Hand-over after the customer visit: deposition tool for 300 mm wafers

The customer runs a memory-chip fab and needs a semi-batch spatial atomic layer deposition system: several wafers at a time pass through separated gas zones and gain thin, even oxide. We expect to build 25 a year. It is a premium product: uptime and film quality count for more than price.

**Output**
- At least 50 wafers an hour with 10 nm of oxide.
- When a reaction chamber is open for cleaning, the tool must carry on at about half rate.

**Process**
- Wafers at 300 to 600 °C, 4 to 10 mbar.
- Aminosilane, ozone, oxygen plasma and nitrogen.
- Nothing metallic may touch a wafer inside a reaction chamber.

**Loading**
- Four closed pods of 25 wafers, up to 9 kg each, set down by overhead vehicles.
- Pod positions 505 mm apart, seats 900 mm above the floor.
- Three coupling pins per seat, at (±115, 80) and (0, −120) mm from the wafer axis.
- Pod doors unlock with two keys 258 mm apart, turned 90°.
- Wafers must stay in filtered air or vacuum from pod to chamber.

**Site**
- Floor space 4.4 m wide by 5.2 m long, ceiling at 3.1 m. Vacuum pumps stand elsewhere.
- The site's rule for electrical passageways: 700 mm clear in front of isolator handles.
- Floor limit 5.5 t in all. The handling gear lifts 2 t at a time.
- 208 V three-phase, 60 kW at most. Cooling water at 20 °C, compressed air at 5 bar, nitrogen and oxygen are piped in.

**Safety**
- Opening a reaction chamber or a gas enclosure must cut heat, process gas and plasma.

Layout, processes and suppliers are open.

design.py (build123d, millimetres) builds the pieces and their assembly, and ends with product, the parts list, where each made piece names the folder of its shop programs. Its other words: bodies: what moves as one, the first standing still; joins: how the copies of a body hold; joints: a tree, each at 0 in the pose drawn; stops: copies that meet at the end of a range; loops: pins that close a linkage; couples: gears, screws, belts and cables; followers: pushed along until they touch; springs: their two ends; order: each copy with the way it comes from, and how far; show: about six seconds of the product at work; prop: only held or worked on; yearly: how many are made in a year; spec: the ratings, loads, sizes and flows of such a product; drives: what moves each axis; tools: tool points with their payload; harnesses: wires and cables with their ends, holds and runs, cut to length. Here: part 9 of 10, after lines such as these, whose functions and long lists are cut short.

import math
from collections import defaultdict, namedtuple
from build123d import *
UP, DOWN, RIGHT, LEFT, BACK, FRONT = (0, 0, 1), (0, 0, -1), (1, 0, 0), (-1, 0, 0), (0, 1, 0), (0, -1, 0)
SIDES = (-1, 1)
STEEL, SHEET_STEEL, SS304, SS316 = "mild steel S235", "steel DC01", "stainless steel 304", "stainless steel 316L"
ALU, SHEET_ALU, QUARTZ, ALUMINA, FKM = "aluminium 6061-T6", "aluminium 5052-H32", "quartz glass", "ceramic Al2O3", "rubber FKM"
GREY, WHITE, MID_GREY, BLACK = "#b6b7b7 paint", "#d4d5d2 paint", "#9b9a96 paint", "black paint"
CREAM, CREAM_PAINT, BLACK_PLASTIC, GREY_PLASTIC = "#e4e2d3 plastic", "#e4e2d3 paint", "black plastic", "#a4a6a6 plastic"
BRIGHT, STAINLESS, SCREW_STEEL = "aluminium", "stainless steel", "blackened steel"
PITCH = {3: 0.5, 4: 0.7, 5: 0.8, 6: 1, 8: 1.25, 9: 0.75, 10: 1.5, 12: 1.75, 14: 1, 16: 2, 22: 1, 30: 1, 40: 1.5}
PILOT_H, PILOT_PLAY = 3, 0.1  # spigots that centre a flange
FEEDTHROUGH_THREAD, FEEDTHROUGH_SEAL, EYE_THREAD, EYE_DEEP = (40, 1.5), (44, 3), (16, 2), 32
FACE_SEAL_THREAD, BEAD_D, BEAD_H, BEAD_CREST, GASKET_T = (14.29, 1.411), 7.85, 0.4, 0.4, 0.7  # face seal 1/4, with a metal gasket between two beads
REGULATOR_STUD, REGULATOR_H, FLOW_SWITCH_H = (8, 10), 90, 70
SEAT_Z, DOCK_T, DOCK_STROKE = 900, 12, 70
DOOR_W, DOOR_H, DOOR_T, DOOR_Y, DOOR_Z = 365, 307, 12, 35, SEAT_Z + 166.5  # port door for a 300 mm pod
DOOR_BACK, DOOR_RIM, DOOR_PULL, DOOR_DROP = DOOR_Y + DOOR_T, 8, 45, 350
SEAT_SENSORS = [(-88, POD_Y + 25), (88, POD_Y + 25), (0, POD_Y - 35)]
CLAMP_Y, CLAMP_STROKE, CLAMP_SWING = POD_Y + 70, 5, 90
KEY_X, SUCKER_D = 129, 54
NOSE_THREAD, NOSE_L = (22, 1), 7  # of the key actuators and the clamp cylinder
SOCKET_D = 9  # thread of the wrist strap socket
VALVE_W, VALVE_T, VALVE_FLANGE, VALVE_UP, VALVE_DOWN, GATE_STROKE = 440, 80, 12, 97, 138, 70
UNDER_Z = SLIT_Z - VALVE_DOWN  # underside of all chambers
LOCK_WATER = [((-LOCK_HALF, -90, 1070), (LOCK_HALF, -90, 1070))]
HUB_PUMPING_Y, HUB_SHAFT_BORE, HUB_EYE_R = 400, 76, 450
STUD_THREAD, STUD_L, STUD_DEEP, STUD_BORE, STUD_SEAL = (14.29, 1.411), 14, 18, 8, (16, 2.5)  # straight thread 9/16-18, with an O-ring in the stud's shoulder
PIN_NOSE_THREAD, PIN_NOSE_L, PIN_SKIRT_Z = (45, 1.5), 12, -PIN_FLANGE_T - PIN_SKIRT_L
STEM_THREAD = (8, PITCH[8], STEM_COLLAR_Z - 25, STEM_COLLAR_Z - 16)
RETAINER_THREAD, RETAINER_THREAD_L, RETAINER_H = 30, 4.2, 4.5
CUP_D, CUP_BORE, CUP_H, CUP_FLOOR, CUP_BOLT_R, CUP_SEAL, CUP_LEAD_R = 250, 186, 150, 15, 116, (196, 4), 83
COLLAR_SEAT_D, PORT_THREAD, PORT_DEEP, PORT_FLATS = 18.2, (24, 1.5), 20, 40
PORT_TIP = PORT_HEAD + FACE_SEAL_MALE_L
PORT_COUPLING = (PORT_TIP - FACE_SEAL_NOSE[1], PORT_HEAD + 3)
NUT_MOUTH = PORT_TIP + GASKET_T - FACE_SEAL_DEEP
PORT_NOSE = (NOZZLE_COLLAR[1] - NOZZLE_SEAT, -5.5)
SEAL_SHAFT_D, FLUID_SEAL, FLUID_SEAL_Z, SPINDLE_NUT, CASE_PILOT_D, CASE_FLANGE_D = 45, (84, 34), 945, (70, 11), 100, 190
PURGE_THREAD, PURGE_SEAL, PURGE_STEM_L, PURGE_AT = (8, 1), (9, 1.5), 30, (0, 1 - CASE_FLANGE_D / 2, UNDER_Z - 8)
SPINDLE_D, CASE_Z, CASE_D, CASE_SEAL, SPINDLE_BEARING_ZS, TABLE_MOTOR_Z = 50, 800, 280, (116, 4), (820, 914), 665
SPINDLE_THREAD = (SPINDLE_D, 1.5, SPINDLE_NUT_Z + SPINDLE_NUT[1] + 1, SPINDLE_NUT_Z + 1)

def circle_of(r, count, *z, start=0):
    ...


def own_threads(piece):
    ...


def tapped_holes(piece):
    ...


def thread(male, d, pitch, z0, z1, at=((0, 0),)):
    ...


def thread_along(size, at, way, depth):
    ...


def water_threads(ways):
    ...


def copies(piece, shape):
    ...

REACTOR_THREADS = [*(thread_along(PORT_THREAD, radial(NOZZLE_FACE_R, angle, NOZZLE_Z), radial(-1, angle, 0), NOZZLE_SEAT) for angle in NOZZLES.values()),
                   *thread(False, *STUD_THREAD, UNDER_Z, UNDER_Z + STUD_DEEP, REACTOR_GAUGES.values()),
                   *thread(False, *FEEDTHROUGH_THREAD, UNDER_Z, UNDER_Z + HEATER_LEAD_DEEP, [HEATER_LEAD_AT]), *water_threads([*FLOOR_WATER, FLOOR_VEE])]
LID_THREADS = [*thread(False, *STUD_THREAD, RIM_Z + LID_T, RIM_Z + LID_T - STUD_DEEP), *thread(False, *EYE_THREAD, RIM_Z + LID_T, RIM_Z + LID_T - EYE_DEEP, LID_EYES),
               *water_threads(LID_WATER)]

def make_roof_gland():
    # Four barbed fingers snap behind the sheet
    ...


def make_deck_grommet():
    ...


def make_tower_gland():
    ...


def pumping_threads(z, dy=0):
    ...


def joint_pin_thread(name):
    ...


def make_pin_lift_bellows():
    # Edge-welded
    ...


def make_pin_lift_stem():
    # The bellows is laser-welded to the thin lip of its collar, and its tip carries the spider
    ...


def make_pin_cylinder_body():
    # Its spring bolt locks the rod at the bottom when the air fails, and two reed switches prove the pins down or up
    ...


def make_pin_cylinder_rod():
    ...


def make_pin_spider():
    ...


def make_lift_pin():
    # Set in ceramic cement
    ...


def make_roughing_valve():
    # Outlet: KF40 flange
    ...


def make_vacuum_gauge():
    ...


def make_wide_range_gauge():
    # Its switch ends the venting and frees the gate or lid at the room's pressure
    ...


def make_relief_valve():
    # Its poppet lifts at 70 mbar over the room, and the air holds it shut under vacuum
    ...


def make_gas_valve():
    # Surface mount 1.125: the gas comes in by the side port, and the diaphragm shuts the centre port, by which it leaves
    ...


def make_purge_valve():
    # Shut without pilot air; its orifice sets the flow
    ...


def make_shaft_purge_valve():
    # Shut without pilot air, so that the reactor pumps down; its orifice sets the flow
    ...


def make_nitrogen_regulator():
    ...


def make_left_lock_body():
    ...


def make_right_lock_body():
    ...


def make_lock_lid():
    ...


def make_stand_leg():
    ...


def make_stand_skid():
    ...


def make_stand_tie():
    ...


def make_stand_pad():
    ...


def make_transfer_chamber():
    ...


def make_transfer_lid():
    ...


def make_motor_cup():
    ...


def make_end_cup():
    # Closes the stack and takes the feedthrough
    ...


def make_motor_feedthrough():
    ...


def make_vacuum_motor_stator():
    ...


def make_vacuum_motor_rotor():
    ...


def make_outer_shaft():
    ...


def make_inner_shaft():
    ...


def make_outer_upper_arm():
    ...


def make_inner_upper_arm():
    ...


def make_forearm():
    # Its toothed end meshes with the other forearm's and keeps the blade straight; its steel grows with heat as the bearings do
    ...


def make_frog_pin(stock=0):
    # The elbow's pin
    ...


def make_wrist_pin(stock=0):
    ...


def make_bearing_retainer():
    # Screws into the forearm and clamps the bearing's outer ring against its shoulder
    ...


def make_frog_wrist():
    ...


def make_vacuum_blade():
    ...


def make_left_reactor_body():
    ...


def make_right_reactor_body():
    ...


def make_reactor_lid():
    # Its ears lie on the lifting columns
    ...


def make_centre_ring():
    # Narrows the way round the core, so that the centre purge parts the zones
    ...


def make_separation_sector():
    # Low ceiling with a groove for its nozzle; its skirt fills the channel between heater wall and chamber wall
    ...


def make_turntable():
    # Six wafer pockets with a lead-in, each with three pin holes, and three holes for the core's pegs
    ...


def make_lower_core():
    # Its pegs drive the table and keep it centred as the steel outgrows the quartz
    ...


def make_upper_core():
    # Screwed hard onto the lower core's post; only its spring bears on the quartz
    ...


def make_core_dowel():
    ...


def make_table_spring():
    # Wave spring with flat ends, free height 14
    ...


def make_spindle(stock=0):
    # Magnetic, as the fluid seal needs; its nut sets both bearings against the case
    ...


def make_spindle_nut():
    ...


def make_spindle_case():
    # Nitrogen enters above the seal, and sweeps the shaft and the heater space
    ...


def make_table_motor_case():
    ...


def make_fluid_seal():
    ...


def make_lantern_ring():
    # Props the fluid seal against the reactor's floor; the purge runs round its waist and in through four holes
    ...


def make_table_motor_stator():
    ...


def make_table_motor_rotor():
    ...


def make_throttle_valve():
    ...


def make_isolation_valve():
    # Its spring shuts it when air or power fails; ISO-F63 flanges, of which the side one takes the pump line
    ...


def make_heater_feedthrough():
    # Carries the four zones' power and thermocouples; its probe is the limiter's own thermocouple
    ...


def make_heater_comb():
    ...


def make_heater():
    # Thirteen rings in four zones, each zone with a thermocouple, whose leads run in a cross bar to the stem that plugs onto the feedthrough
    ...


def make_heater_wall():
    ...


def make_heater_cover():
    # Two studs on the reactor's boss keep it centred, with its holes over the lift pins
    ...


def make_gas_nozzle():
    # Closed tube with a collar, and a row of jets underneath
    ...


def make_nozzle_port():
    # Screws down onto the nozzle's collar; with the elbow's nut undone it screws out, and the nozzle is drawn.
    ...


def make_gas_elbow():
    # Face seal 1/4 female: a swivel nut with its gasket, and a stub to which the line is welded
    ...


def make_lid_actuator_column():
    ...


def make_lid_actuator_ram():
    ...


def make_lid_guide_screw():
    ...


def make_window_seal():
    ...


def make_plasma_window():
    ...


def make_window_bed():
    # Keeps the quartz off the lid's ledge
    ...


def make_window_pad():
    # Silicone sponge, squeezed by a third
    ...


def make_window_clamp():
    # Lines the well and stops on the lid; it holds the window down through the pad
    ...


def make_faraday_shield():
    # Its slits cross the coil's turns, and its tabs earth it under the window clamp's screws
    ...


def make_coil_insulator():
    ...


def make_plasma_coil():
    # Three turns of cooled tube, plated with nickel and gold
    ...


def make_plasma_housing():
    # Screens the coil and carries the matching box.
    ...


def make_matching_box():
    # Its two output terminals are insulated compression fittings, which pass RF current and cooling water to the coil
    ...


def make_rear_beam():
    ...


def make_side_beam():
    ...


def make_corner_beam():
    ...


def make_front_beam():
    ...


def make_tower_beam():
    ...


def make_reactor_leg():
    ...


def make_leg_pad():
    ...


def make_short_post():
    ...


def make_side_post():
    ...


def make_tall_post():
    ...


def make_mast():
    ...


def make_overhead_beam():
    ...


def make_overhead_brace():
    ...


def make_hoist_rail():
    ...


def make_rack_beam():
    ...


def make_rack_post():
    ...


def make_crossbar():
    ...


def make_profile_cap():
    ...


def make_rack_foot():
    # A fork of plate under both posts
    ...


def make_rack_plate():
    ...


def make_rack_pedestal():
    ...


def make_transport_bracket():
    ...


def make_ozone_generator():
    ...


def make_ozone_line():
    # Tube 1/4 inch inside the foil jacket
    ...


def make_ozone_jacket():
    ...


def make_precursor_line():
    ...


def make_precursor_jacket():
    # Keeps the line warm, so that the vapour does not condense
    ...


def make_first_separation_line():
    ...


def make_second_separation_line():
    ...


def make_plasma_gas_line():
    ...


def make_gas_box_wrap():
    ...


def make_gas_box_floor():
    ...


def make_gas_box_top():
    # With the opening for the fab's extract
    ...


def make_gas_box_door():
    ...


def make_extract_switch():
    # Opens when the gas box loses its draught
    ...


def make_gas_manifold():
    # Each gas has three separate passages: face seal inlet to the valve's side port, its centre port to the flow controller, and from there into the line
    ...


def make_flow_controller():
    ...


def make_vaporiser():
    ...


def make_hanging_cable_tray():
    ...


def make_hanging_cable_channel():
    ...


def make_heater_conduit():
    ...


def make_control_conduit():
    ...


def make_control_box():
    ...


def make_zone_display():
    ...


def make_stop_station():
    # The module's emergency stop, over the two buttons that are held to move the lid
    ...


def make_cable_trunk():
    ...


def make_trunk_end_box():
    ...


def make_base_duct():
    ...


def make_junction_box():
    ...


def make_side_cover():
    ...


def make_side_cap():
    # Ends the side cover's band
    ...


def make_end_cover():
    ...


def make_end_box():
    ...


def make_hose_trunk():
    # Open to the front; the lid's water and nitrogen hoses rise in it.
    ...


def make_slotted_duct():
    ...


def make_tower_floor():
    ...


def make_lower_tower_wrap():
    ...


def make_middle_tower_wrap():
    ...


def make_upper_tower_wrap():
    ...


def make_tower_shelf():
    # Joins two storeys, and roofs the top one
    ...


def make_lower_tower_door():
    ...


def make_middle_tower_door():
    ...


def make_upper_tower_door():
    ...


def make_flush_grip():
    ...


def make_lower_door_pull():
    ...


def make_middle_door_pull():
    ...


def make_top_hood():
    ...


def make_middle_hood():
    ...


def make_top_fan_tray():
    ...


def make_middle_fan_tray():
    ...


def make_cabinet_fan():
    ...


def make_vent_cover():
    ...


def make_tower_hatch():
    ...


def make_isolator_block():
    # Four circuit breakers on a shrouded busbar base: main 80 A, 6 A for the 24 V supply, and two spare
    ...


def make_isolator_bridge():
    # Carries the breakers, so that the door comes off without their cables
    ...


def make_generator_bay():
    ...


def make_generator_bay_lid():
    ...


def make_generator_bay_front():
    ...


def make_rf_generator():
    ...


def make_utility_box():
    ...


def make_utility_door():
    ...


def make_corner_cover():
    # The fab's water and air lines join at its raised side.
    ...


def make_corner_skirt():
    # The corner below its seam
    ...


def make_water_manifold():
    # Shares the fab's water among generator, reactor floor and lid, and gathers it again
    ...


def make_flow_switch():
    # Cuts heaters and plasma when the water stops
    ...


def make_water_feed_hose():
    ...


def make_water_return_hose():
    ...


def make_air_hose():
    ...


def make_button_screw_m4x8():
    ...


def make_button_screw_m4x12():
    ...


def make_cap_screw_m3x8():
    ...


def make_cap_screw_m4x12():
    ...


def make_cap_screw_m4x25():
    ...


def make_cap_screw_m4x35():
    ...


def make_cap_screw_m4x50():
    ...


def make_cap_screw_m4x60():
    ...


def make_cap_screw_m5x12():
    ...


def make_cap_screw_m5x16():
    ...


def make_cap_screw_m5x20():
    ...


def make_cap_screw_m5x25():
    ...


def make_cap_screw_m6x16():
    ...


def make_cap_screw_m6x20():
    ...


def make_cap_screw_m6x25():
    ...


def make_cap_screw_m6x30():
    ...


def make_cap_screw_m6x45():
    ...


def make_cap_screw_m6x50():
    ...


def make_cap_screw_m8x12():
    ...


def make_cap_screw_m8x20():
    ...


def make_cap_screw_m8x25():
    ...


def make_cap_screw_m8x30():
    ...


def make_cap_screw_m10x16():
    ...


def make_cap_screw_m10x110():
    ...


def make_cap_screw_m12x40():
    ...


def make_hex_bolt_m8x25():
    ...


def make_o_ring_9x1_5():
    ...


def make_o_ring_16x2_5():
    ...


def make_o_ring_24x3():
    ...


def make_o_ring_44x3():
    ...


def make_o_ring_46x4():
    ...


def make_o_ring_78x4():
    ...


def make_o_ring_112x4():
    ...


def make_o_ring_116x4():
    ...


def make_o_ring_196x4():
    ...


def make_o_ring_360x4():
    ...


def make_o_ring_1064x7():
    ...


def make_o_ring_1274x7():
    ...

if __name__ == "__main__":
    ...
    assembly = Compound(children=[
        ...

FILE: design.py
        *copies("Pin lift bellows", make_pin_lift_bellows()),  # Pin lift bellows
        *copies("Pin lift stem", make_pin_lift_stem()),  # Pin lift stem
        *copies("Pin cylinder body", make_pin_cylinder_body()),  # Pin cylinder body
        *copies("Pin cylinder rod", make_pin_cylinder_rod()),  # Pin cylinder rod
        *copies("Pin spider", make_pin_spider()),  # Pin spider
        *copies("Lift pin", make_lift_pin()),  # Lift pin
        *copies("Roughing valve", make_roughing_valve()),  # Roughing valve
        *copies("Vacuum gauge", make_vacuum_gauge()),  # Vacuum gauge
        *copies("Wide range gauge", make_wide_range_gauge()),  # Wide range gauge
        *copies("Relief valve", make_relief_valve()),  # Relief valve
        *copies("Gas valve", make_gas_valve()),  # Gas valve
        *copies("Purge valve", make_purge_valve()),  # Purge valve
        *copies("Shaft purge valve", make_shaft_purge_valve()),  # Shaft purge valve
        *copies("Nitrogen regulator", make_nitrogen_regulator()),  # Nitrogen regulator
        *copies("Left lock body", make_left_lock_body()),  # Left lock body
        *copies("Right lock body", make_right_lock_body()),  # Right lock body
        *copies("Lock lid", make_lock_lid()),  # Lock lid
        *copies("Stand leg", make_stand_leg()),  # Stand leg
        *copies("Stand skid", make_stand_skid()),  # Stand skid
        *copies("Stand tie", make_stand_tie()),  # Stand tie
        *copies("Stand pad", make_stand_pad()),  # Stand pad
        *copies("Transfer chamber", make_transfer_chamber()),  # Transfer chamber
        *copies("Transfer lid", make_transfer_lid()),  # Transfer lid
        *copies("Motor cup", make_motor_cup()),  # Motor cup
        *copies("End cup", make_end_cup()),  # End cup
        *copies("Motor feedthrough", make_motor_feedthrough()),  # Motor feedthrough
        *copies("Vacuum motor stator", make_vacuum_motor_stator()),  # Vacuum motor stator
        *copies("Vacuum motor rotor", make_vacuum_motor_rotor()),  # Vacuum motor rotor
        *copies("Outer shaft", make_outer_shaft()),  # Outer shaft
        *copies("Inner shaft", make_inner_shaft()),  # Inner shaft
        *copies("Outer upper arm", make_outer_upper_arm()),  # Outer upper arm
        *copies("Inner upper arm", make_inner_upper_arm()),  # Inner upper arm
        *copies("Forearm", make_forearm()),  # Forearm
        *copies("Frog pin", make_frog_pin()),  # Frog pin
        *copies("Wrist pin", make_wrist_pin()),  # Wrist pin
        *copies("Bearing retainer", make_bearing_retainer()),  # Bearing retainer
        *copies("Frog wrist", make_frog_wrist()),  # Frog wrist
        *copies("Vacuum blade", make_vacuum_blade()),  # Vacuum blade
        *copies("Left reactor body", make_left_reactor_body()),  # Left reactor body
        *copies("Right reactor body", make_right_reactor_body()),  # Right reactor body
        *copies("Reactor lid", make_reactor_lid()),  # Reactor lid
        *copies("Centre ring", make_centre_ring()),  # Centre ring
        *copies("Separation sector", make_separation_sector()),  # Separation sector
        *copies("Turntable", make_turntable()),  # Turntable
        *copies("Lower core", make_lower_core()),  # Lower core
        *copies("Upper core", make_upper_core()),  # Upper core
        *copies("Core dowel", make_core_dowel()),  # Core dowel
        *copies("Table spring", make_table_spring()),  # Table spring
        *copies("Spindle", make_spindle()),  # Spindle
        *copies("Spindle nut", make_spindle_nut()),  # Spindle nut
        *copies("Spindle case", make_spindle_case()),  # Spindle case
        *copies("Table motor case", make_table_motor_case()),  # Table motor case
        *copies("Fluid seal", make_fluid_seal()),  # Fluid seal
        *copies("Lantern ring", make_lantern_ring()),  # Lantern ring
        *copies("Table motor stator", make_table_motor_stator()),  # Table motor stator
        *copies("Table motor rotor", make_table_motor_rotor()),  # Table motor rotor
        *copies("Throttle valve", make_throttle_valve()),  # Throttle valve
        *copies("Isolation valve", make_isolation_valve()),  # Isolation valve
        *copies("Heater feedthrough", make_heater_feedthrough()),  # Heater feedthrough
        *copies("Heater comb", make_heater_comb()),  # Heater comb
        *copies("Heater", make_heater()),  # Heater
        *copies("Heater wall", make_heater_wall()),  # Heater wall

        *copies("Heater cover", make_heater_cover()),  # Heater cover
        *copies("Gas nozzle", make_gas_nozzle()),  # Gas nozzle
        *copies("Nozzle port", make_nozzle_port()),  # Nozzle port
        *copies("Gas elbow", make_gas_elbow()),  # Gas elbow
        *copies("Lid actuator column", make_lid_actuator_column()),  # Lid actuator column
        *copies("Lid actuator ram", make_lid_actuator_ram()),  # Lid actuator ram
        *copies("Lid guide screw", make_lid_guide_screw()),  # Lid guide screw
        *copies("Window seal", make_window_seal()),  # Window seal
        *copies("Plasma window", make_plasma_window()),  # Plasma window
        *copies("Window bed", make_window_bed()),  # Window bed
        *copies("Window pad", make_window_pad()),  # Window pad
        *copies("Window clamp", make_window_clamp()),  # Window clamp
        *copies("Faraday shield", make_faraday_shield()),  # Faraday shield
        *copies("Coil insulator", make_coil_insulator()),  # Coil insulator
        *copies("Plasma coil", make_plasma_coil()),  # Plasma coil
        *copies("Plasma housing", make_plasma_housing()),  # Plasma housing
        *copies("Matching box", make_matching_box()),  # Matching box
        *copies("Rear beam", make_rear_beam()),  # Rear beam
        *copies("Side beam", make_side_beam()),  # Side beam
        *copies("Corner beam", make_corner_beam()),  # Corner beam
        *copies("Front beam", make_front_beam()),  # Front beam
        *copies("Tower beam", make_tower_beam()),  # Tower beam
        *copies("Reactor leg", make_reactor_leg()),  # Reactor leg
        *copies("Leg pad", make_leg_pad()),  # Leg pad
        *copies("Short post", make_short_post()),  # Short post
        *copies("Side post", make_side_post()),  # Side post
        *copies("Tall post", make_tall_post()),  # Tall post
        *copies("Mast", make_mast()),  # Mast
        *copies("Overhead beam", make_overhead_beam()),  # Overhead beam
        *copies("Overhead brace", make_overhead_brace()),  # Overhead brace
        *copies("Hoist rail", make_hoist_rail()),  # Hoist rail
        *copies("Rack beam", make_rack_beam()),  # Rack beam
        *copies("Rack post", make_rack_post()),  # Rack post
        *copies("Crossbar", make_crossbar()),  # Crossbar
        *copies("Profile cap", make_profile_cap()),  # Profile cap
        *copies("Rack foot", make_rack_foot()),  # Rack foot
        *copies("Rack plate", make_rack_plate()),  # Rack plate
        *copies("Rack pedestal", make_rack_pedestal()),  # Rack pedestal
        *copies("Transport bracket", make_transport_bracket()),  # Transport bracket
        *copies("Ozone generator", make_ozone_generator()),  # Ozone generator
        *copies("Ozone line", make_ozone_line()),  # Ozone line
        *copies("Ozone jacket", make_ozone_jacket()),  # Ozone jacket
        *copies("Precursor line", make_precursor_line()),  # Precursor line
        *copies("Precursor jacket", make_precursor_jacket()),  # Precursor jacket
        *copies("First separation line", make_first_separation_line()),  # First separation line
        *copies("Second separation line", make_second_separation_line()),  # Second separation line
        *copies("Plasma gas line", make_plasma_gas_line()),  # Plasma gas line
        *copies("Gas box wrap", make_gas_box_wrap()),  # Gas box wrap
        *copies("Gas box floor", make_gas_box_floor()),  # Gas box floor
        *copies("Gas box top", make_gas_box_top()),  # Gas box top
        *copies("Gas box door", make_gas_box_door()),  # Gas box door
        *copies("Extract switch", make_extract_switch()),  # Extract switch
        *copies("Gas manifold", make_gas_manifold()),  # Gas manifold
        *copies("Flow controller", make_flow_controller()),  # Flow controller
        *copies("Vaporiser", make_vaporiser()),  # Vaporiser
        *copies("Hanging cable tray", make_hanging_cable_tray()),  # Hanging cable tray
        *copies("Hanging cable channel", make_hanging_cable_channel()),  # Hanging cable channel
        *copies("Heater conduit", make_heater_conduit()),  # Heater conduit
        *copies("Control conduit", make_control_conduit()),  # Control conduit
        *copies("Control box", make_control_box()),  # Control box
        *copies("Zone display", make_zone_display()),  # Zone display
        *copies("Stop station", make_stop_station()),  # Stop station
        *copies("Cable trunk", make_cable_trunk()),  # Cable trunk
        *copies("Trunk end box", make_trunk_end_box()),  # Trunk end box
        *copies("Base duct", make_base_duct()),  # Base duct
        *copies("Junction box", make_junction_box()),  # Junction box
        *copies("Side cover", make_side_cover()),  # Side cover
        *copies("Side cap", make_side_cap()),  # Side cap
        *copies("End cover", make_end_cover()),  # End cover
        *copies("End box", make_end_box()),  # End box
        *copies("Hose trunk", make_hose_trunk()),  # Hose trunk
        *copies("Slotted duct", make_slotted_duct()),  # Slotted duct
        *copies("Tower floor", make_tower_floor()),  # Tower floor
        *copies("Lower tower wrap", make_lower_tower_wrap()),  # Lower tower wrap
        *copies("Middle tower wrap", make_middle_tower_wrap()),  # Middle tower wrap
        *copies("Upper tower wrap", make_upper_tower_wrap()),  # Upper tower wrap
        *copies("Tower shelf", make_tower_shelf()),  # Tower shelf
        *copies("Lower tower door", make_lower_tower_door()),  # Lower tower door
        *copies("Middle tower door", make_middle_tower_door()),  # Middle tower door
        *copies("Upper tower door", make_upper_tower_door()),  # Upper tower door
        *copies("Flush grip", make_flush_grip()),  # Flush grip
        *copies("Lower door pull", make_lower_door_pull()),  # Lower door pull
        *copies("Middle door pull", make_middle_door_pull()),  # Middle door pull
        *copies("Top hood", make_top_hood()),  # Top hood
        *copies("Middle hood", make_middle_hood()),  # Middle hood
        *copies("Top fan tray", make_top_fan_tray()),  # Top fan tray
        *copies("Middle fan tray", make_middle_fan_tray()),  # Middle fan tray
        *copies("Cabinet fan", make_cabinet_fan()),  # Cabinet fan
        *copies("Vent cover", make_vent_cover()),  # Vent cover
        *copies("Tower hatch", make_tower_hatch()),  # Tower hatch
        *copies("Isolator block", make_isolator_block()),  # Isolator block
        *copies("Isolator bridge", make_isolator_bridge()),  # Isolator bridge
        *copies("Generator bay", make_generator_bay()),  # Generator bay
        *copies("Generator bay lid", make_generator_bay_lid()),  # Generator bay lid
        *copies("Generator bay front", make_generator_bay_front()),  # Generator bay front
        *copies("RF generator", make_rf_generator()),  # RF generator
        *copies("Utility box", make_utility_box()),  # Utility box
        *copies("Utility door", make_utility_door()),  # Utility door
        *copies("Corner cover", make_corner_cover()),  # Corner cover
        *copies("Corner skirt", make_corner_skirt()),  # Corner skirt
        *copies("Roof gland", make_roof_gland()),  # Roof gland
        *copies("Deck grommet", make_deck_grommet()),  # Deck grommet
        *copies("Tower gland", make_tower_gland()),  # Tower gland
        *copies("Water manifold", make_water_manifold()),  # Water manifold
        *copies("Flow switch", make_flow_switch()),  # Flow switch
        *copies("Water feed hose", make_water_feed_hose()),  # Water feed hose
        *copies("Water return hose", make_water_return_hose()),  # Water return hose
        *copies("Air hose", make_air_hose()),  # Air hose
        *copies("Button screw M4x8", make_button_screw_m4x8()),  # Button screw M4x8
        *copies("Button screw M4x12", make_button_screw_m4x12()),  # Button screw M4x12
        *copies("Cap screw M3x8", make_cap_screw_m3x8()),  # Cap screw M3x8
        *copies("Cap screw M4x12", make_cap_screw_m4x12()),  # Cap screw M4x12
        *copies("Cap screw M4x25", make_cap_screw_m4x25()),  # Cap screw M4x25
        *copies("Cap screw M4x35", make_cap_screw_m4x35()),  # Cap screw M4x35
        *copies("Cap screw M4x50", make_cap_screw_m4x50()),  # Cap screw M4x50
        *copies("Cap screw M4x60", make_cap_screw_m4x60()),  # Cap screw M4x60
        *copies("Cap screw M5x12", make_cap_screw_m5x12()),  # Cap screw M5x12
        *copies("Cap screw M5x16", make_cap_screw_m5x16()),  # Cap screw M5x16
        *copies("Cap screw M5x20", make_cap_screw_m5x20()),  # Cap screw M5x20
        *copies("Cap screw M5x25", make_cap_screw_m5x25()),  # Cap screw M5x25
        *copies("Cap screw M6x16", make_cap_screw_m6x16()),  # Cap screw M6x16
        *copies("Cap screw M6x20", make_cap_screw_m6x20()),  # Cap screw M6x20
        *copies("Cap screw M6x25", make_cap_screw_m6x25()),  # Cap screw M6x25
        *copies("Cap screw M6x30", make_cap_screw_m6x30()),  # Cap screw M6x30
        *copies("Cap screw M6x45", make_cap_screw_m6x45()),  # Cap screw M6x45
        *copies("Cap screw M6x50", make_cap_screw_m6x50()),  # Cap screw M6x50
        *copies("Cap screw M8x12", make_cap_screw_m8x12()),  # Cap screw M8x12
        *copies("Cap screw M8x20", make_cap_screw_m8x20()),  # Cap screw M8x20
        *copies("Cap screw M8x25", make_cap_screw_m8x25()),  # Cap screw M8x25
        *copies("Cap screw M8x30", make_cap_screw_m8x30()),  # Cap screw M8x30
        *copies("Cap screw M10x16", make_cap_screw_m10x16()),  # Cap screw M10x16
        *copies("Cap screw M10x110", make_cap_screw_m10x110()),  # Cap screw M10x110
        *copies("Cap screw M12x40", make_cap_screw_m12x40()),  # Cap screw M12x40
        *copies("Hex bolt M8x25", make_hex_bolt_m8x25()),  # Hex bolt M8x25
        *copies("O ring 9x1.5", make_o_ring_9x1_5()),  # O ring 9x1.5
        *copies("O ring 16x2.5", make_o_ring_16x2_5()),  # O ring 16x2.5
        *copies("O ring 24x3", make_o_ring_24x3()),  # O ring 24x3
        *copies("O ring 44x3", make_o_ring_44x3()),  # O ring 44x3
        *copies("O ring 46x4", make_o_ring_46x4()),  # O ring 46x4
        *copies("O ring 78x4", make_o_ring_78x4()),  # O ring 78x4
        *copies("O ring 112x4", make_o_ring_112x4()),  # O ring 112x4
        *copies("O ring 116x4", make_o_ring_116x4()),  # O ring 116x4
        *copies("O ring 196x4", make_o_ring_196x4()),  # O ring 196x4
        *copies("O ring 360x4", make_o_ring_360x4()),  # O ring 360x4
        *copies("O ring 1064x7", make_o_ring_1064x7()),  # O ring 1064x7
        *copies("O ring 1274x7", make_o_ring_1274x7()),  # O ring 1274x7
    ])

product = {
    "name": "Semi-batch spatial ALD system for 300 mm wafers",
    "yearly": 25,
    "pieces": {
        "Wafer": {"bought": "silicon wafer 300 mm", "material": "silicon", "finish": "#4a4f66 paint", "grams": 128, "prop": True},
        "Levelling foot": {"bought": "steel levelling foot M16 with lock nut and weld-on plate, base 80, 800 kg", "material": STEEL, "finish": BLACK, "grams": 1100},
        "Bearing CRBT155 inner": {"bought": "crossed roller bearing 15 x 26 x 5, preloaded, vacuum grease", "material": "stainless steel 440C", "finish": "steel", "grams": 4},
        "Bearing CRBT155 outer": {"bought": "crossed roller bearing 15 x 26 x 5, preloaded, vacuum grease", "material": "stainless steel 440C", "finish": "steel", "grams": 9},
        "Bearing 3002 inner": {"bought": "double-row angular contact ball bearing 3002, 15 x 32 x 13, preloaded", "material": "stainless steel 440C", "finish": "steel", "grams": 15},
        "Bearing 3002 outer": {"bought": "double-row angular contact ball bearing 3002, 15 x 32 x 13, preloaded", "material": "stainless steel 440C", "finish": "steel", "grams": 33},
        "Bearing 6002 inner": {"bought": "BEARING 6002"},
        "Bearing 6002 outer": {"bought": "BEARING 6002"},
        "Bearing 6010 inner": {"bought": "BEARING 6010"},
        "Bearing 6010 outer": {"bought": "BEARING 6010"},
        "DIN rail": {"bought": "top-hat rail 35 x 7.5, 620 long, with its fixings", "material": STEEL, "finish": "zinc steel", "grams": 210, "threads": own_threads("DIN rail")},
        "Breaker": {"bought": "circuit breaker 3-pole 20 A, rail mounted", "material": "PA6", "finish": GREY_PLASTIC, "grams": 350},
        "Front breaker": {"bought": "circuit breaker 3-pole 16 A, rail mounted", "material": "PA6", "finish": GREY_PLASTIC, "grams": 350},
        "Contactor": {"bought": "contactor 3-pole 80 A, coil 24 V DC", "material": "PA6", "finish": GREY_PLASTIC, "grams": 900},
        "Power supply": {"bought": "rail power supply 24 V 480 W", "material": "aluminium", "finish": BRIGHT, "grams": 1000},
        "Controller": {"bought": "PLC with safety inputs and fieldbus, 24 V 12 W", "material": "PC", "finish": "dark grey plastic", "grams": 550},
        "Servo drive": {"bought": "three-axis servo drive 230 V 1.2 kW, rail mounted", "material": "aluminium", "finish": "dark grey plastic", "grams": 3000},
        "Heater controller": {"bought": "four-zone thyristor power controller 208 V 18 kW with a fuse for each zone and an enable input", "material": "aluminium", "finish": BRIGHT, "grams": 5200},
        "Terminal strip": {"bought": "rail terminal strip, four distribution blocks 35 mm2 and twelve ways 6 mm2", "material": "PA6", "finish": GREY_PLASTIC, "grams": 330},
        "Pilot valves": {"bought": "rail-mounted valve terminal, ten 5/2 solenoid valves with bus node, filter-regulator, supply pressure switch and supply outlets, 24 V 10 W", "material": "aluminium", "finish": GREY_PLASTIC, "grams": 850},
        "Safety relay": {"bought": "configurable safety relay with bus node, 20 inputs and 8 outputs, 24 V 5 W", "material": "PC", "finish": "#e2c35e plastic", "grams": 300},
        "Temperature limiter": {"bought": "latching safety temperature limiter for type K, 24 V 3 W", "material": "PC", "finish": GREY_PLASTIC, "grams": 160},
        "Circuit protector": {"bought": "electronic circuit breaker 24 V DC 20 A, eight channels set to 2 or 3 A, rail mounted", "material": "PC", "finish": GREY_PLASTIC, "grams": 170},
        "Interlock switch": {"bought": "plunger safety switch with screw terminals and fixing screws, 24 V, two contacts", "material": "PA6", "finish": "#c0281e plastic", "grams": 60, "threads": own_threads("Interlock switch")},
        "Bulkhead": {"folder": "bulkhead", "material": ALU, "finish": CREAM_PAINT},
        "Port bezel": {"folder": "port_bezel", "material": "ABS", "finish": CREAM},
        "Lamp strip": {"folder": "lamp_strip", "material": "acrylic", "finish": BLACK_PLASTIC},
        "Lamp board": {"folder": "lamp_board", "material": "FR4", "finish": "green plastic"},
        "Shelf bracket": {"folder": "shelf_bracket", "material": "aluminium A356", "finish": BRIGHT},
        "Shelf cover": {"folder": "shelf_cover", "material": "ABS", "finish": CREAM},
        "Lower cover": {"folder": "lower_cover", "material": "ABS", "finish": CREAM},
        "Link window": {"folder": "link_window", "material": "acrylic", "finish": BLACK_PLASTIC},
        "Access switch": {"bought": "membrane switch 130 x 36, self-adhesive, 24 V", "material": "PET", "finish": "#b9b4b2 plastic", "grams": 8},
        "Dock plate": {"folder": "dock_plate", "material": ALU, "finish": "#dedbd6 paint", "threads": thread(False, 8, PITCH[8], SEAT_Z, SEAT_Z - DOCK_T, SEAT_SENSORS) + thread(False, *NOSE_THREAD, SEAT_Z - DOCK_T, SEAT_Z - DOCK_T + NOSE_L, [(0, CLAMP_Y)])},
        "Kinematic pin": {"folder": "kinematic_pin", "material": SS304, "finish": STAINLESS},
        "Seat sensor": {"bought": "plunger switch M8, 24 V", "material": SS304, "finish": STAINLESS, "grams": 8, "threads": thread(True, 8, 1.25, 0, -DOCK_T)},
        "Pod clamp": {"folder": "pod_clamp", "material": SS304, "finish": STAINLESS, "threads": thread(False, 6, PITCH[6], -5, 9)},
        "Clamp cylinder body": {"bought": "swing clamp air cylinder 16, turns 90 degrees as it pulls 5, spring return", "material": "aluminium", "finish": BRIGHT, "grams": 50, "threads": thread(True, *NOSE_THREAD, 0, NOSE_L)},
        "Clamp cylinder rod": {"bought": "swing clamp air cylinder 16, turns 90 degrees as it pulls 5, spring return", "material": SS304, "finish": STAINLESS, "grams": 10, "threads": thread(True, 6, PITCH[6], DOCK_T + 6, DOCK_T - 5)},
        "Dock cylinder body": {"bought": "guided air cylinder 16 x 70 with slide table and reed switches", "material": "aluminium", "finish": BRIGHT, "grams": 850, "threads": own_threads("Dock cylinder body")},
        "Dock cylinder table": {"bought": "guided air cylinder 16 x 70 with slide table and reed switches", "material": "aluminium", "finish": BRIGHT, "grams": 300, "threads": tapped_holes("Dock cylinder table")},
        "Door lift cylinder body": {"bought": "guided rodless air cylinder 25 x 350 with end lock, reed switches and absolute displacement encoder, 0.1 mm, 24 V", "material": "aluminium", "finish": BRIGHT, "grams": 2750, "threads": own_threads("Door lift cylinder body")},
        "Door lift cylinder table": {"bought": "guided rodless air cylinder 25 x 350 with end lock, reed switches and absolute displacement encoder, 0.1 mm, 24 V", "material": "aluminium", "finish": BRIGHT, "grams": 500, "threads": tapped_holes("Door lift cylinder table")},
        "Door pull cylinder body": {"bought": "guided air cylinder 16 x 45 with slide table and reed switches", "material": "aluminium", "finish": BRIGHT, "grams": 420, "threads": own_threads("Door pull cylinder body")},
        "Door pull cylinder table": {"bought": "guided air cylinder 16 x 45 with slide table and reed switches", "material": "aluminium", "finish": BRIGHT, "grams": 140, "threads": tapped_holes("Door pull cylinder table")},
        "Door carriage": {"folder": "door_carriage", "material": ALU, "finish": BRIGHT},
        "Door arm": {"folder": "door_arm", "material": ALU, "finish": BRIGHT},
        "Port door": {"folder": "port_door", "material": ALU, "finish": "#aeb1b5 paint", "threads": [thread_along(NOSE_THREAD, (s * KEY_X, DOOR_BACK, DOOR_Z), FRONT, NOSE_L) for s in SIDES]},
        "Door rim": {"folder": "door_rim", "material": "rubber EPDM", "finish": "#44484a plastic"},
        "Door pin": {"folder": "door_pin", "material": SS304, "finish": STAINLESS},
        "Suction cup": {"bought": "flat suction cup 54 with centre hole", "material": "silicone", "finish": "#808382 plastic", "grams": 7},
        "Key actuator body": {"bought": "rotary vane air actuator size 15, 90 degrees", "material": "aluminium", "finish": BRIGHT, "grams": 60, "threads": thread(True, *NOSE_THREAD, 0, NOSE_L)},
        "Key actuator shaft": {"bought": "rotary vane air actuator size 15, 90 degrees", "material": SS304, "finish": STAINLESS, "grams": 10},
        "Latch key": {"folder": "latch_key", "material": SS304, "finish": SCREW_STEEL},
        "Door cover": {"folder": "door_cover", "material": SHEET_ALU, "finish": BRIGHT},
        "Mapping sensor": {"bought": "reflective laser wafer mapping sensor with bracket, 24 V 2 W", "material": "aluminium", "finish": BLACK, "grams": 190},
        "Port valve terminal": {"bought": "valve terminal, five 5/2 solenoid valves and a vacuum ejector, bus node with 16 inputs and outputs and a latching encoder input, 24 V 8 W", "material": "aluminium", "finish": GREY_PLASTIC, "grams": 780, "threads": own_threads("Port valve terminal")},
        "Corner post": {"folder": "corner_post", "material": STEEL, "finish": GREY},
        "Long rail": {"folder": "long_rail", "material": STEEL, "finish": GREY},
        "Cross rail": {"folder": "cross_rail", "material": STEEL, "finish": GREY},
        "Mullion": {"folder": "mullion", "material": STEEL, "finish": GREY},
        "End mullion": {"folder": "end_mullion", "material": STEEL, "finish": GREY},
        "Floor grille": {"folder": "floor_grille", "material": SHEET_STEEL, "finish": GREY},
        "Filter deck": {"folder": "filter_deck", "material": SHEET_STEEL, "finish": GREY},
        "Top panel": {"folder": "top_panel", "material": SHEET_STEEL, "finish": GREY},
        "Vent panel": {"folder": "vent_panel", "material": SHEET_STEEL, "finish": GREY},
        "Lintel panel": {"folder": "lintel_panel", "material": SHEET_STEEL, "finish": GREY},
        "Left upper post cover": {"folder": "left_upper_post_cover", "material": SHEET_STEEL, "finish": GREY},
        "Left lower post cover": {"folder": "left_lower_post_cover", "material": SHEET_STEEL, "finish": GREY},
        "Right upper post cover": {"folder": "right_upper_post_cover", "material": SHEET_STEEL, "finish": GREY},
        "Right lower post cover": {"folder": "right_lower_post_cover", "material": SHEET_STEEL, "finish": GREY},
        "Kick plate": {"folder": "kick_plate", "material": SHEET_STEEL, "finish": GREY},
        "Left side panel": {"folder": "left_side_panel", "material": SHEET_STEEL, "finish": GREY},
        "Right side panel": {"folder": "right_side_panel", "material": SHEET_STEEL, "finish": GREY},
        "Upper side panel": {"folder": "upper_side_panel", "material": SHEET_STEEL, "finish": GREY},
        "Service door": {"folder": "service_door", "material": SHEET_STEEL, "finish": GREY},
        "Hinge pin half": {"bought": "weld-on lift-off hinge 80 x 12", "material": STEEL, "finish": GREY, "grams": 70},
        "Hinge socket half": {"bought": "weld-on lift-off hinge 80 x 12", "material": STEEL, "finish": GREY, "grams": 60},
        "Door latch housing": {"bought": "quarter-turn latch with wing knob and detent", "material": "zinc", "finish": BLACK, "grams": 50, "threads": thread(True, 22, 1, 3, -18)},
        "Door latch knob": {"bought": "quarter-turn latch with wing knob and detent", "material": "zinc", "finish": BLACK, "grams": 40, "threads": tapped_holes("Door latch knob")},
        "Door latch cam": {"folder": "door_latch_cam", "material": SS304, "finish": STAINLESS},
        "Door switch": {"bought": "non-contact safety door switch 24 V, 2 NC", "material": "PA6", "finish": "#c0281e plastic", "grams": 70},
        "Main switch": {"bought": "lockable main switch 3-pole 32 A with earth terminal, base mounted", "material": "PA6", "finish": "#c0281e plastic", "grams": 620, "threads": own_threads("Main switch")},
        "Lock plate": {"folder": "lock_plate", "material": ALU, "finish": BRIGHT},
        "Lower rear panel": {"folder": "lower_rear_panel", "material": SHEET_STEEL, "finish": GREY},
        "Upper rear panel": {"folder": "upper_rear_panel", "material": SHEET_STEEL, "finish": GREY},
        "Roof": {"folder": "roof", "material": SHEET_STEEL, "finish": GREY},
        "Roof hatch": {"folder": "roof_hatch", "material": SHEET_STEEL, "finish": GREY},
        "Control plate": {"folder": "control_plate", "material": "galvanised steel DX51D", "finish": "zinc steel"},
        "Fan filter unit": {"bought": "fan filter unit 875 x 575, H14, 720 m3/h, 230 V 120 W", "material": "galvanised steel DX51D", "finish": "zinc steel", "grams": 22000},
        "Ioniser bar": {"bought": "ioniser bar 1700 long, 24 V 10 W", "material": "ABS", "finish": "white plastic", "grams": 1300, "threads": own_threads("Ioniser bar")},
        "Signal light body": {"bought": "wall-mounted light tower, 3 tiers, LED 24 V 5 W", "material": "ABS", "finish": "#d6d6d2 plastic", "grams": 350, "threads": tapped_holes("Signal light body")},
        "Signal light clear": {"bought": "wall-mounted light tower, 3 tiers, LED 24 V 5 W", "material": "PC", "finish": "#b4aeb0 plastic", "grams": 50},
        "Signal light green": {"bought": "wall-mounted light tower, 3 tiers, LED 24 V 5 W", "material": "PC", "finish": "#17604a plastic", "grams": 50},
        "Signal light red": {"bought": "wall-mounted light tower, 3 tiers, LED 24 V 5 W", "material": "PC", "finish": "#74203c plastic", "grams": 50},
        "Stop guard": {"bought": "guard ring 88 for a 22 mm emergency stop", "material": "PA6", "finish": "#e2c35e plastic", "grams": 45},
        "Stop button": {"bought": "one-piece emergency-off button 22 mm, head 40, 24 V, 2 NC", "material": "PA6", "finish": "#c0281e plastic", "grams": 55, "threads": thread(True, 22, 1, 0, -16)},
        "Stop button nut": {"bought": "panel nut M22 x 1", "material": "PA6", "finish": BLACK_PLASTIC, "grams": 3, "threads": thread(False, 22, 1, 0, -6)},
        "Wrist strap socket": {"bought": "earth bonding socket 4 mm, bush M9x0.75", "material": "brass C360", "finish": "chrome", "grams": 20, "threads": thread(True, SOCKET_D, PITCH[SOCKET_D], 0, -12)},
        "Track bed": {"folder": "track_bed", "material": ALU, "finish": BRIGHT},
        "Track rail": {"bought": "profile rail and carriage 20, long", "material": "steel C45", "finish": "steel", "grams": 4300, "threads": own_threads("Track rail")},
        "Lift rail": {"bought": "profile rail and carriage 20, long", "material": "steel C45", "finish": "steel", "grams": 880},
        "Guide block": {"bought": "profile rail and carriage 20, long", "material": "steel C45", "finish": "steel", "grams": 390, "threads": tapped_holes("Guide block")},
        "Linear motor track": {"bought": "ironless linear motor 210 N, peak 450 N, with scale, track 1920", "material": "steel C45", "finish": SCREW_STEEL, "grams": 22500, "threads": own_threads("Linear motor track")},
        "Linear motor coil": {"bought": "ironless linear motor 210 N, peak 450 N, with scale, track 1920", "material": "aluminium", "finish": BLACK, "grams": 900, "threads": tapped_holes("Linear motor coil")},
        "Track buffer": {"bought": "hydraulic shock absorber M25 x 1.5, stroke 25, 80 J, in its mounting block with two screws", "material": "steel C45", "finish": SCREW_STEEL, "grams": 1150, "threads": own_threads("Track buffer")},
        "Drag chain": {"bought": "drag chain 21 x 57 inside, R 75, travel 1560", "material": "PA6-GF30", "finish": BLACK_PLASTIC, "grams": 1120},
        "Chain bracket": {"folder": "chain_bracket", "material": SS304, "finish": STAINLESS},
        "Saddle": {"folder": "saddle", "material": ALU, "finish": BRIGHT},
        "Robot base": {"folder": "robot_base", "material": ALU, "finish": BRIGHT},
        "Lift motor plate": {"folder": "lift_motor_plate", "material": ALU, "finish": BRIGHT},
        "Robot spine": {"folder": "robot_spine", "material": ALU, "finish": BRIGHT},
        "Column cover": {"folder": "column_cover", "material": SS304, "finish": STAINLESS},
        "Column cap": {"folder": "column_cap", "material": ALU, "finish": BRIGHT},
        "Lift carriage": {"folder": "lift_carriage", "material": ALU, "finish": BRIGHT},
        "Lift tube": {"folder": "lift_tube", "material": ALU, "finish": BRIGHT},
        "Lift head": {"folder": "lift_head", "material": ALU, "finish": BRIGHT},
        "Ball screw": {"bought": "ball screw and nut 16 x 10, thread 390 long", "material": "steel C45", "finish": "steel", "grams": 620},
        "Ball nut": {"bought": "ball screw and nut 16 x 10, thread 390 long", "material": "steel C45", "finish": "steel", "grams": 240},
        "Lift motor case": {"bought": "clean-room AC servo motor 230 V 400 W, flange 60, with brake", "material": "aluminium", "finish": BLACK, "grams": 1357, "threads": own_threads("Lift motor case")},
        "Lift motor shaft": {"bought": "clean-room AC servo motor 230 V 400 W, flange 60, with brake", "material": "steel C45", "finish": "steel", "grams": 203},
        "Screw pulley": {"bought": "flanged timing pulley 5M, 20 teeth, keyless bush 15", "material": "aluminium", "finish": BRIGHT, "grams": 25},
        "Motor pulley": {"bought": "flanged timing pulley 5M, 20 teeth, keyless bush 14", "material": "aluminium", "finish": BRIGHT, "grams": 25},
        "Shoulder pulley": {"bought": "timing pulley 5M, 56 teeth, keyless bush 16", "material": "aluminium", "finish": BRIGHT, "grams": 190},
        "Elbow pulley": {"bought": "flanged timing pulley 5M, 28 teeth, bore 38", "material": "aluminium", "finish": BRIGHT, "grams": 15},
        "Elbow post pulley": {"bought": "timing pulley 5M, 16 teeth, bore 15", "material": "aluminium", "finish": BRIGHT, "grams": 12},
        "Wrist pulley": {"bought": "flanged timing pulley 5M, 32 teeth, bore 38", "material": "aluminium", "finish": BRIGHT, "grams": 30},
        "Lift belt": {"bought": "timing belt 5M x 10, 330 long", "material": "rubber PU", "finish": "black rubber", "grams": 12},
        "Elbow belt": {"bought": "open timing belt 5M x 10, 765 long, with screw tensioner", "material": "rubber PU", "finish": "black rubber", "grams": 40},
        "Wrist belt": {"bought": "open timing belt 5M x 10, 675 long, with screw tensioner", "material": "rubber PU", "finish": "black rubber", "grams": 37},
        "Arm motor stator": {"bought": "torque motor 110 x 85 with bearing and encoder, 3 N m, hole 20", "material": "aluminium", "finish": BLACK, "grams": 2400},
        "Arm motor rotor": {"bought": "torque motor 110 x 85 with bearing and encoder, 3 N m, hole 20", "material": "steel C45", "finish": "steel", "grams": 1000, "threads": tapped_holes("Arm motor rotor")},
        "Turret": {"folder": "turret", "material": SS304, "finish": STAINLESS},
        "Upper link": {"folder": "upper_link", "material": ALU, "finish": WHITE},
        "Fore link": {"folder": "fore_link", "material": ALU, "finish": WHITE},
        "Upper link cover": {"folder": "upper_link_cover", "material": SHEET_ALU, "finish": WHITE},
        "Fore link cover": {"folder": "fore_link_cover", "material": SHEET_ALU, "finish": WHITE},
        "Elbow post": {"folder": "elbow_post", "material": SS304, "finish": STAINLESS},
        "Wrist post": {"folder": "wrist_post", "material": SS304, "finish": STAINLESS},
        "Link hub": {"folder": "link_hub", "material": SS304, "finish": STAINLESS},
        "Wrist": {"folder": "wrist", "material": ALU, "finish": BRIGHT},
        "Front blade": {"folder": "front_blade", "material": ALUMINA, "finish": "#f0ece0 plastic"},
        "Aligner bracket": {"folder": "aligner_bracket", "material": ALU, "finish": BRIGHT},
        "Aligner motor case": {"bought": "clean-room AC servo motor 230 V 100 W, flange 40", "material": "aluminium", "finish": BLACK, "grams": 420},
        "Aligner motor shaft": {"bought": "clean-room AC servo motor 230 V 100 W, flange 40", "material": "steel C45", "finish": "steel", "grams": 34},
        "Aligner chuck": {"folder": "aligner_chuck", "material": "PEEK", "finish": "#b8a888 plastic"},
        "Edge sensor": {"bought": "through-beam line sensor for wafer edges, 24 V 2 W", "material": "aluminium", "finish": BLACK, "grams": 160, "threads": tapped_holes("Edge sensor")},
        "Slit valve body": {"bought": "slit valve 50 x 336 with locking air actuator", "material": "aluminium", "finish": "#a9aba9 paint", "grams": 14000, "threads": tapped_holes("Slit valve body")},
        "Slit valve gate": {"bought": "slit valve 50 x 336 with locking air actuator", "material": "aluminium", "finish": BRIGHT, "grams": 1645},
        "Slit seal": {"bought": "O-ring 262 x 4 for a slit 300", "material": FKM, "finish": "black rubber", "grams": 19},
        "Slit blank": {"folder": "slit_blank", "material": ALU, "finish": "#e6e8ea paint"},
        "Pin lift flange": {"folder": "pin_lift_flange", "material": SS316, "finish": STAINLESS, "threads": thread(False, *PIN_NOSE_THREAD, PIN_SKIRT_Z, PIN_SKIRT_Z + PIN_NOSE_L + 5)},
        "Pin lift bellows": {"folder": "pin_lift_bellows", "material": SS316, "finish": STAINLESS},
        "Pin lift stem": {"folder": "pin_lift_stem", "material": SS316, "finish": STAINLESS, "threads": thread(True, *STEM_THREAD)},
        "Pin cylinder body": {"bought": "air cylinder 32 x 60, non-rotating, with spring-applied head-end lock and two reed switches, nose M45 x 1.5", "material": "aluminium", "finish": BRIGHT, "grams": 480, "threads": thread(True, *PIN_NOSE_THREAD, 0, PIN_NOSE_L)},
        "Pin cylinder rod": {"bought": "air cylinder 32 x 60, non-rotating, with spring-applied head-end lock and two reed switches, nose M45 x 1.5", "material": SS304, "finish": STAINLESS, "grams": 110, "threads": thread(False, 8, 1.25, 17, 3)},
        "Pin spider": {"folder": "pin_spider", "material": SS316, "finish": STAINLESS},
        "Lift pin": {"folder": "lift_pin", "material": ALUMINA, "finish": "#f0ece0 plastic"},
        "Roughing valve": {"bought": "vacuum angle valve KF40 with bulkhead flange, air to open", "material": "aluminium", "finish": BRIGHT, "grams": 1300},
        "Vacuum gauge": {"bought": "capacitance gauge 13 mbar, O-seal stud 9/16-18, 24 V 2 W", "material": SS316, "finish": "#2f5e9e paint", "grams": 330, "threads": thread(True, *STUD_THREAD, 0, STUD_L)},
        "Wide range gauge": {"bought": "Pirani and piezo gauge 0.0001 to 1500 mbar with differential atmosphere switch, O-seal stud 9/16-18, 24 V 1.5 W", "material": SS316, "finish": "#2f5e9e paint", "grams": 190, "threads": thread(True, *STUD_THREAD, 0, STUD_L)},
        "Relief valve": {"bought": "vacuum-tight spring relief valve, opens at 0.07 bar, 50 slm at 0.1 bar, O-seal stud 9/16-18", "material": SS316, "finish": STAINLESS, "grams": 130, "threads": thread(True, *STUD_THREAD, 0, STUD_L)},
        "Gas valve": {"bought": "two-port diaphragm valve, surface mount 1.125 with C-seals, air to open", "material": SS316, "finish": STAINLESS, "grams": 270, "threads": own_threads("Gas valve")},
        "Purge valve": {"bought": "angle diaphragm valve with filter, orifice 0.6 and tube inlet 6, air to open, O-seal stud 9/16-18", "material": SS316, "finish": STAINLESS, "grams": 290, "threads": thread(True, *STUD_THREAD, 0, -STUD_L)},
        "Shaft purge valve": {"bought": "angle diaphragm valve with filter, orifice 0.2 and tube inlet 6, air to open, O-seal stud M8 x 1", "material": SS316, "finish": STAINLESS, "grams": 300, "threads": thread(True, *PURGE_THREAD, 0, 10)},
        "Nitrogen regulator": {"bought": "nitrogen regulator 0 to 3 bar with filter, gauge and metered outlets, stud M8", "material": SS316, "finish": STAINLESS, "grams": 750, "threads": thread(True, 8, PITCH[8], 0, REGULATOR_STUD[1])},
        "Left lock body": {"folder": "left_lock_body", "material": ALU, "finish": BRIGHT, "threads": pumping_threads(UNDER_Z) + water_threads(LOCK_WATER)},
        "Right lock body": {"folder": "right_lock_body", "material": ALU, "finish": BRIGHT, "threads": pumping_threads(UNDER_Z) + water_threads(LOCK_WATER)},
        "Lock lid": {"folder": "lock_lid", "material": ALU, "finish": BRIGHT},
        "Stand leg": {"folder": "stand_leg", "material": STEEL, "finish": MID_GREY},
        "Stand skid": {"folder": "stand_skid", "material": STEEL, "finish": MID_GREY},
        "Stand tie": {"folder": "stand_tie", "material": STEEL, "finish": MID_GREY},
        "Stand pad": {"folder": "stand_pad", "material": STEEL, "finish": MID_GREY},
        "Transfer chamber": {"folder": "transfer_chamber", "material": ALU, "finish": BRIGHT, "threads": pumping_threads(-VALVE_DOWN, HUB_PUMPING_Y)},
        "Transfer lid": {"folder": "transfer_lid", "material": ALU, "finish": BRIGHT, "threads": thread(False, *EYE_THREAD, VALVE_DOWN, VALVE_DOWN - EYE_DEEP, circle_of(HUB_EYE_R, 3, start=90))},
        "Motor cup": {"folder": "motor_cup", "material": ALU, "finish": BRIGHT},
        "End cup": {"folder": "end_cup", "material": ALU, "finish": BRIGHT, "threads": thread(False, *FEEDTHROUGH_THREAD, -CUP_H - PILOT_H, CUP_FLOOR - CUP_H)},
        "Motor feedthrough": {"bought": "vacuum feedthrough M40 x 1.5, 26 pins, with O-ring groove", "material": SS304, "finish": STAINLESS, "grams": 260, "threads": thread(True, 40, 1.5, 0, 13)},
        "Vacuum motor stator": {"bought": "canned vacuum torque motor 150 x 100 with bearing and encoder, 10 N m, hole 35", "material": SS304, "finish": STAINLESS, "grams": 5200},
        "Vacuum motor rotor": {"bought": "canned vacuum torque motor 150 x 100 with bearing and encoder, 10 N m, hole 35", "material": SS304, "finish": "steel", "grams": 2300, "threads": tapped_holes("Vacuum motor rotor")},
        "Outer shaft": {"folder": "outer_shaft", "material": SS304, "finish": STAINLESS},
        "Inner shaft": {"folder": "inner_shaft", "material": SS304, "finish": STAINLESS},
        "Outer upper arm": {"folder": "outer_upper_arm", "material": ALU, "finish": BRIGHT, "threads": tapped_holes("Outer upper arm")},
        "Inner upper arm": {"folder": "inner_upper_arm", "material": ALU, "finish": BRIGHT, "threads": tapped_holes("Inner upper arm")},
        "Forearm": {"folder": "forearm", "material": "stainless steel 420", "finish": STAINLESS, "threads": tapped_holes("Forearm")},
        "Frog pin": {"folder": "frog_pin", "material": "stainless steel 17-4PH", "finish": STAINLESS, "threads": thread(True, *joint_pin_thread("Frog pin"))},
        "Wrist pin": {"folder": "wrist_pin", "material": "stainless steel 17-4PH", "finish": STAINLESS, "threads": thread(True, *joint_pin_thread("Wrist pin"))},
        "Bearing retainer": {"folder": "bearing_retainer", "material": SS304, "finish": STAINLESS, "threads": thread(True, RETAINER_THREAD, PITCH[RETAINER_THREAD], -RETAINER_H, RETAINER_THREAD_L - RETAINER_H)},
        "Frog wrist": {"folder": "frog_wrist", "material": SS304, "finish": STAINLESS, "threads": tapped_holes("Frog wrist")},
        "Vacuum blade": {"folder": "vacuum_blade", "material": ALUMINA, "finish": "#f0ece0 plastic"},
        "Left reactor body": {"folder": "left_reactor_body", "material": ALU, "finish": BRIGHT, "threads": REACTOR_THREADS},
        "Right reactor body": {"folder": "right_reactor_body", "material": ALU, "finish": BRIGHT, "threads": REACTOR_THREADS},
        "Reactor lid": {"folder": "reactor_lid", "material": ALU, "finish": BRIGHT, "threads": LID_THREADS},
        "Centre ring": {"folder": "centre_ring", "material": ALU, "finish": BRIGHT},
        "Separation sector": {"folder": "separation_sector", "material": ALU, "finish": BRIGHT},
        "Turntable": {"folder": "turntable", "material": QUARTZ, "finish": "#dfe4e6 plastic"},
        "Lower core": {"folder": "lower_core", "material": SS316, "finish": STAINLESS},
        "Upper core": {"folder": "upper_core", "material": SS316, "finish": STAINLESS},
        "Core dowel": {"bought": "ISO2338 6x16", "material": SS304, "finish": STAINLESS},
        "Table spring": {"bought": "crest-to-crest wave spring with shim ends, 136 x 147, free height 14, 500 N at 8", "material": "nickel alloy 625", "finish": STAINLESS, "grams": 75},
        "Spindle": {"folder": "spindle", "material": "stainless steel 17-4PH", "finish": STAINLESS, "threads": thread(True, *SPINDLE_THREAD)},

        "Spindle nut": {"bought": "self-locking bearing nut M50 x 1.5, 70 x 11", "material": "steel C45", "finish": SCREW_STEEL, "grams": 140, "threads": thread(False, *SPINDLE_THREAD[:2], 0, SPINDLE_NUT[1])},
        "Spindle case": {"folder": "spindle_case", "material": ALU, "finish": BRIGHT, "threads": [thread_along(PURGE_THREAD, PURGE_AT, BACK, 12)]},
        "Table motor case": {"folder": "table_motor_case", "material": ALU, "finish": BRIGHT, "threads": thread(False, *FEEDTHROUGH_THREAD, TABLE_MOTOR_Z - 15, TABLE_MOTOR_Z)},
        "Fluid seal": {"bought": "magnetic-fluid shaft seal cartridge 45 x 84 x 34, with O-rings", "material": SS304, "finish": STAINLESS, "grams": 950},
        "Lantern ring": {"folder": "lantern_ring", "material": ALU, "finish": BRIGHT},
        "Table motor stator": {"bought": "torque motor 200 x 110 with encoder and foot flange, 20 N m, 400 rpm", "material": "aluminium", "finish": BLACK, "grams": 9500},
        "Table motor rotor": {"bought": "torque motor 200 x 110 with encoder and foot flange, 20 N m, 400 rpm", "material": "steel C45", "finish": "steel", "grams": 4500, "threads": tapped_holes("Table motor rotor")},
        "Throttle valve": {"bought": "butterfly pressure control valve ISO-F63 with stepper and controller, 24 V 40 W", "material": "aluminium", "finish": "dark grey paint", "grams": 2600},
        "Isolation valve": {"bought": "bellows-sealed vacuum angle valve ISO-F63, air to open, spring to close, with position switch and flange bolts", "material": SS316, "finish": STAINLESS, "grams": 5600, "threads": own_threads("Isolation valve")},
        "Heater feedthrough": {"bought": "vacuum feedthrough M40 x 1.5, 8 pins of 30 A, four type K pairs and a type K probe, with O-ring groove", "material": SS304, "finish": STAINLESS, "grams": 330, "threads": thread(True, 40, 1.5, 0, 18)},
        "Heater comb": {"folder": "heater_comb", "material": QUARTZ, "finish": "#dfe4e6 plastic"},
        "Heater": {"bought": "four-zone carbon heater of thirteen rings sealed in quartz tube, a type K thermocouple in each zone, 988 across, 208 V 18 kW", "material": QUARTZ, "finish": "#b8502c plastic", "grams": 4800},
        "Heater wall": {"folder": "heater_wall", "material": QUARTZ, "finish": "#dfe4e6 plastic"},
        "Heater cover": {"folder": "heater_cover", "material": QUARTZ, "finish": "clear"},
        "Gas nozzle": {"folder": "gas_nozzle", "material": QUARTZ, "finish": "#dfe4e6 plastic"},
        "Nozzle port": {"folder": "nozzle_port", "material": SS316, "finish": STAINLESS, "threads": thread(True, *PORT_THREAD, *PORT_NOSE) + thread(True, *FACE_SEAL_THREAD, *PORT_COUPLING)},
        "Gas elbow": {"bought": "swivel elbow, face seal 1/4 female with nickel gasket, to tube weld stub 1/4", "material": SS316, "finish": STAINLESS, "grams": 55, "threads": thread(False, *FACE_SEAL_THREAD, NUT_MOUTH, PORT_TIP)},
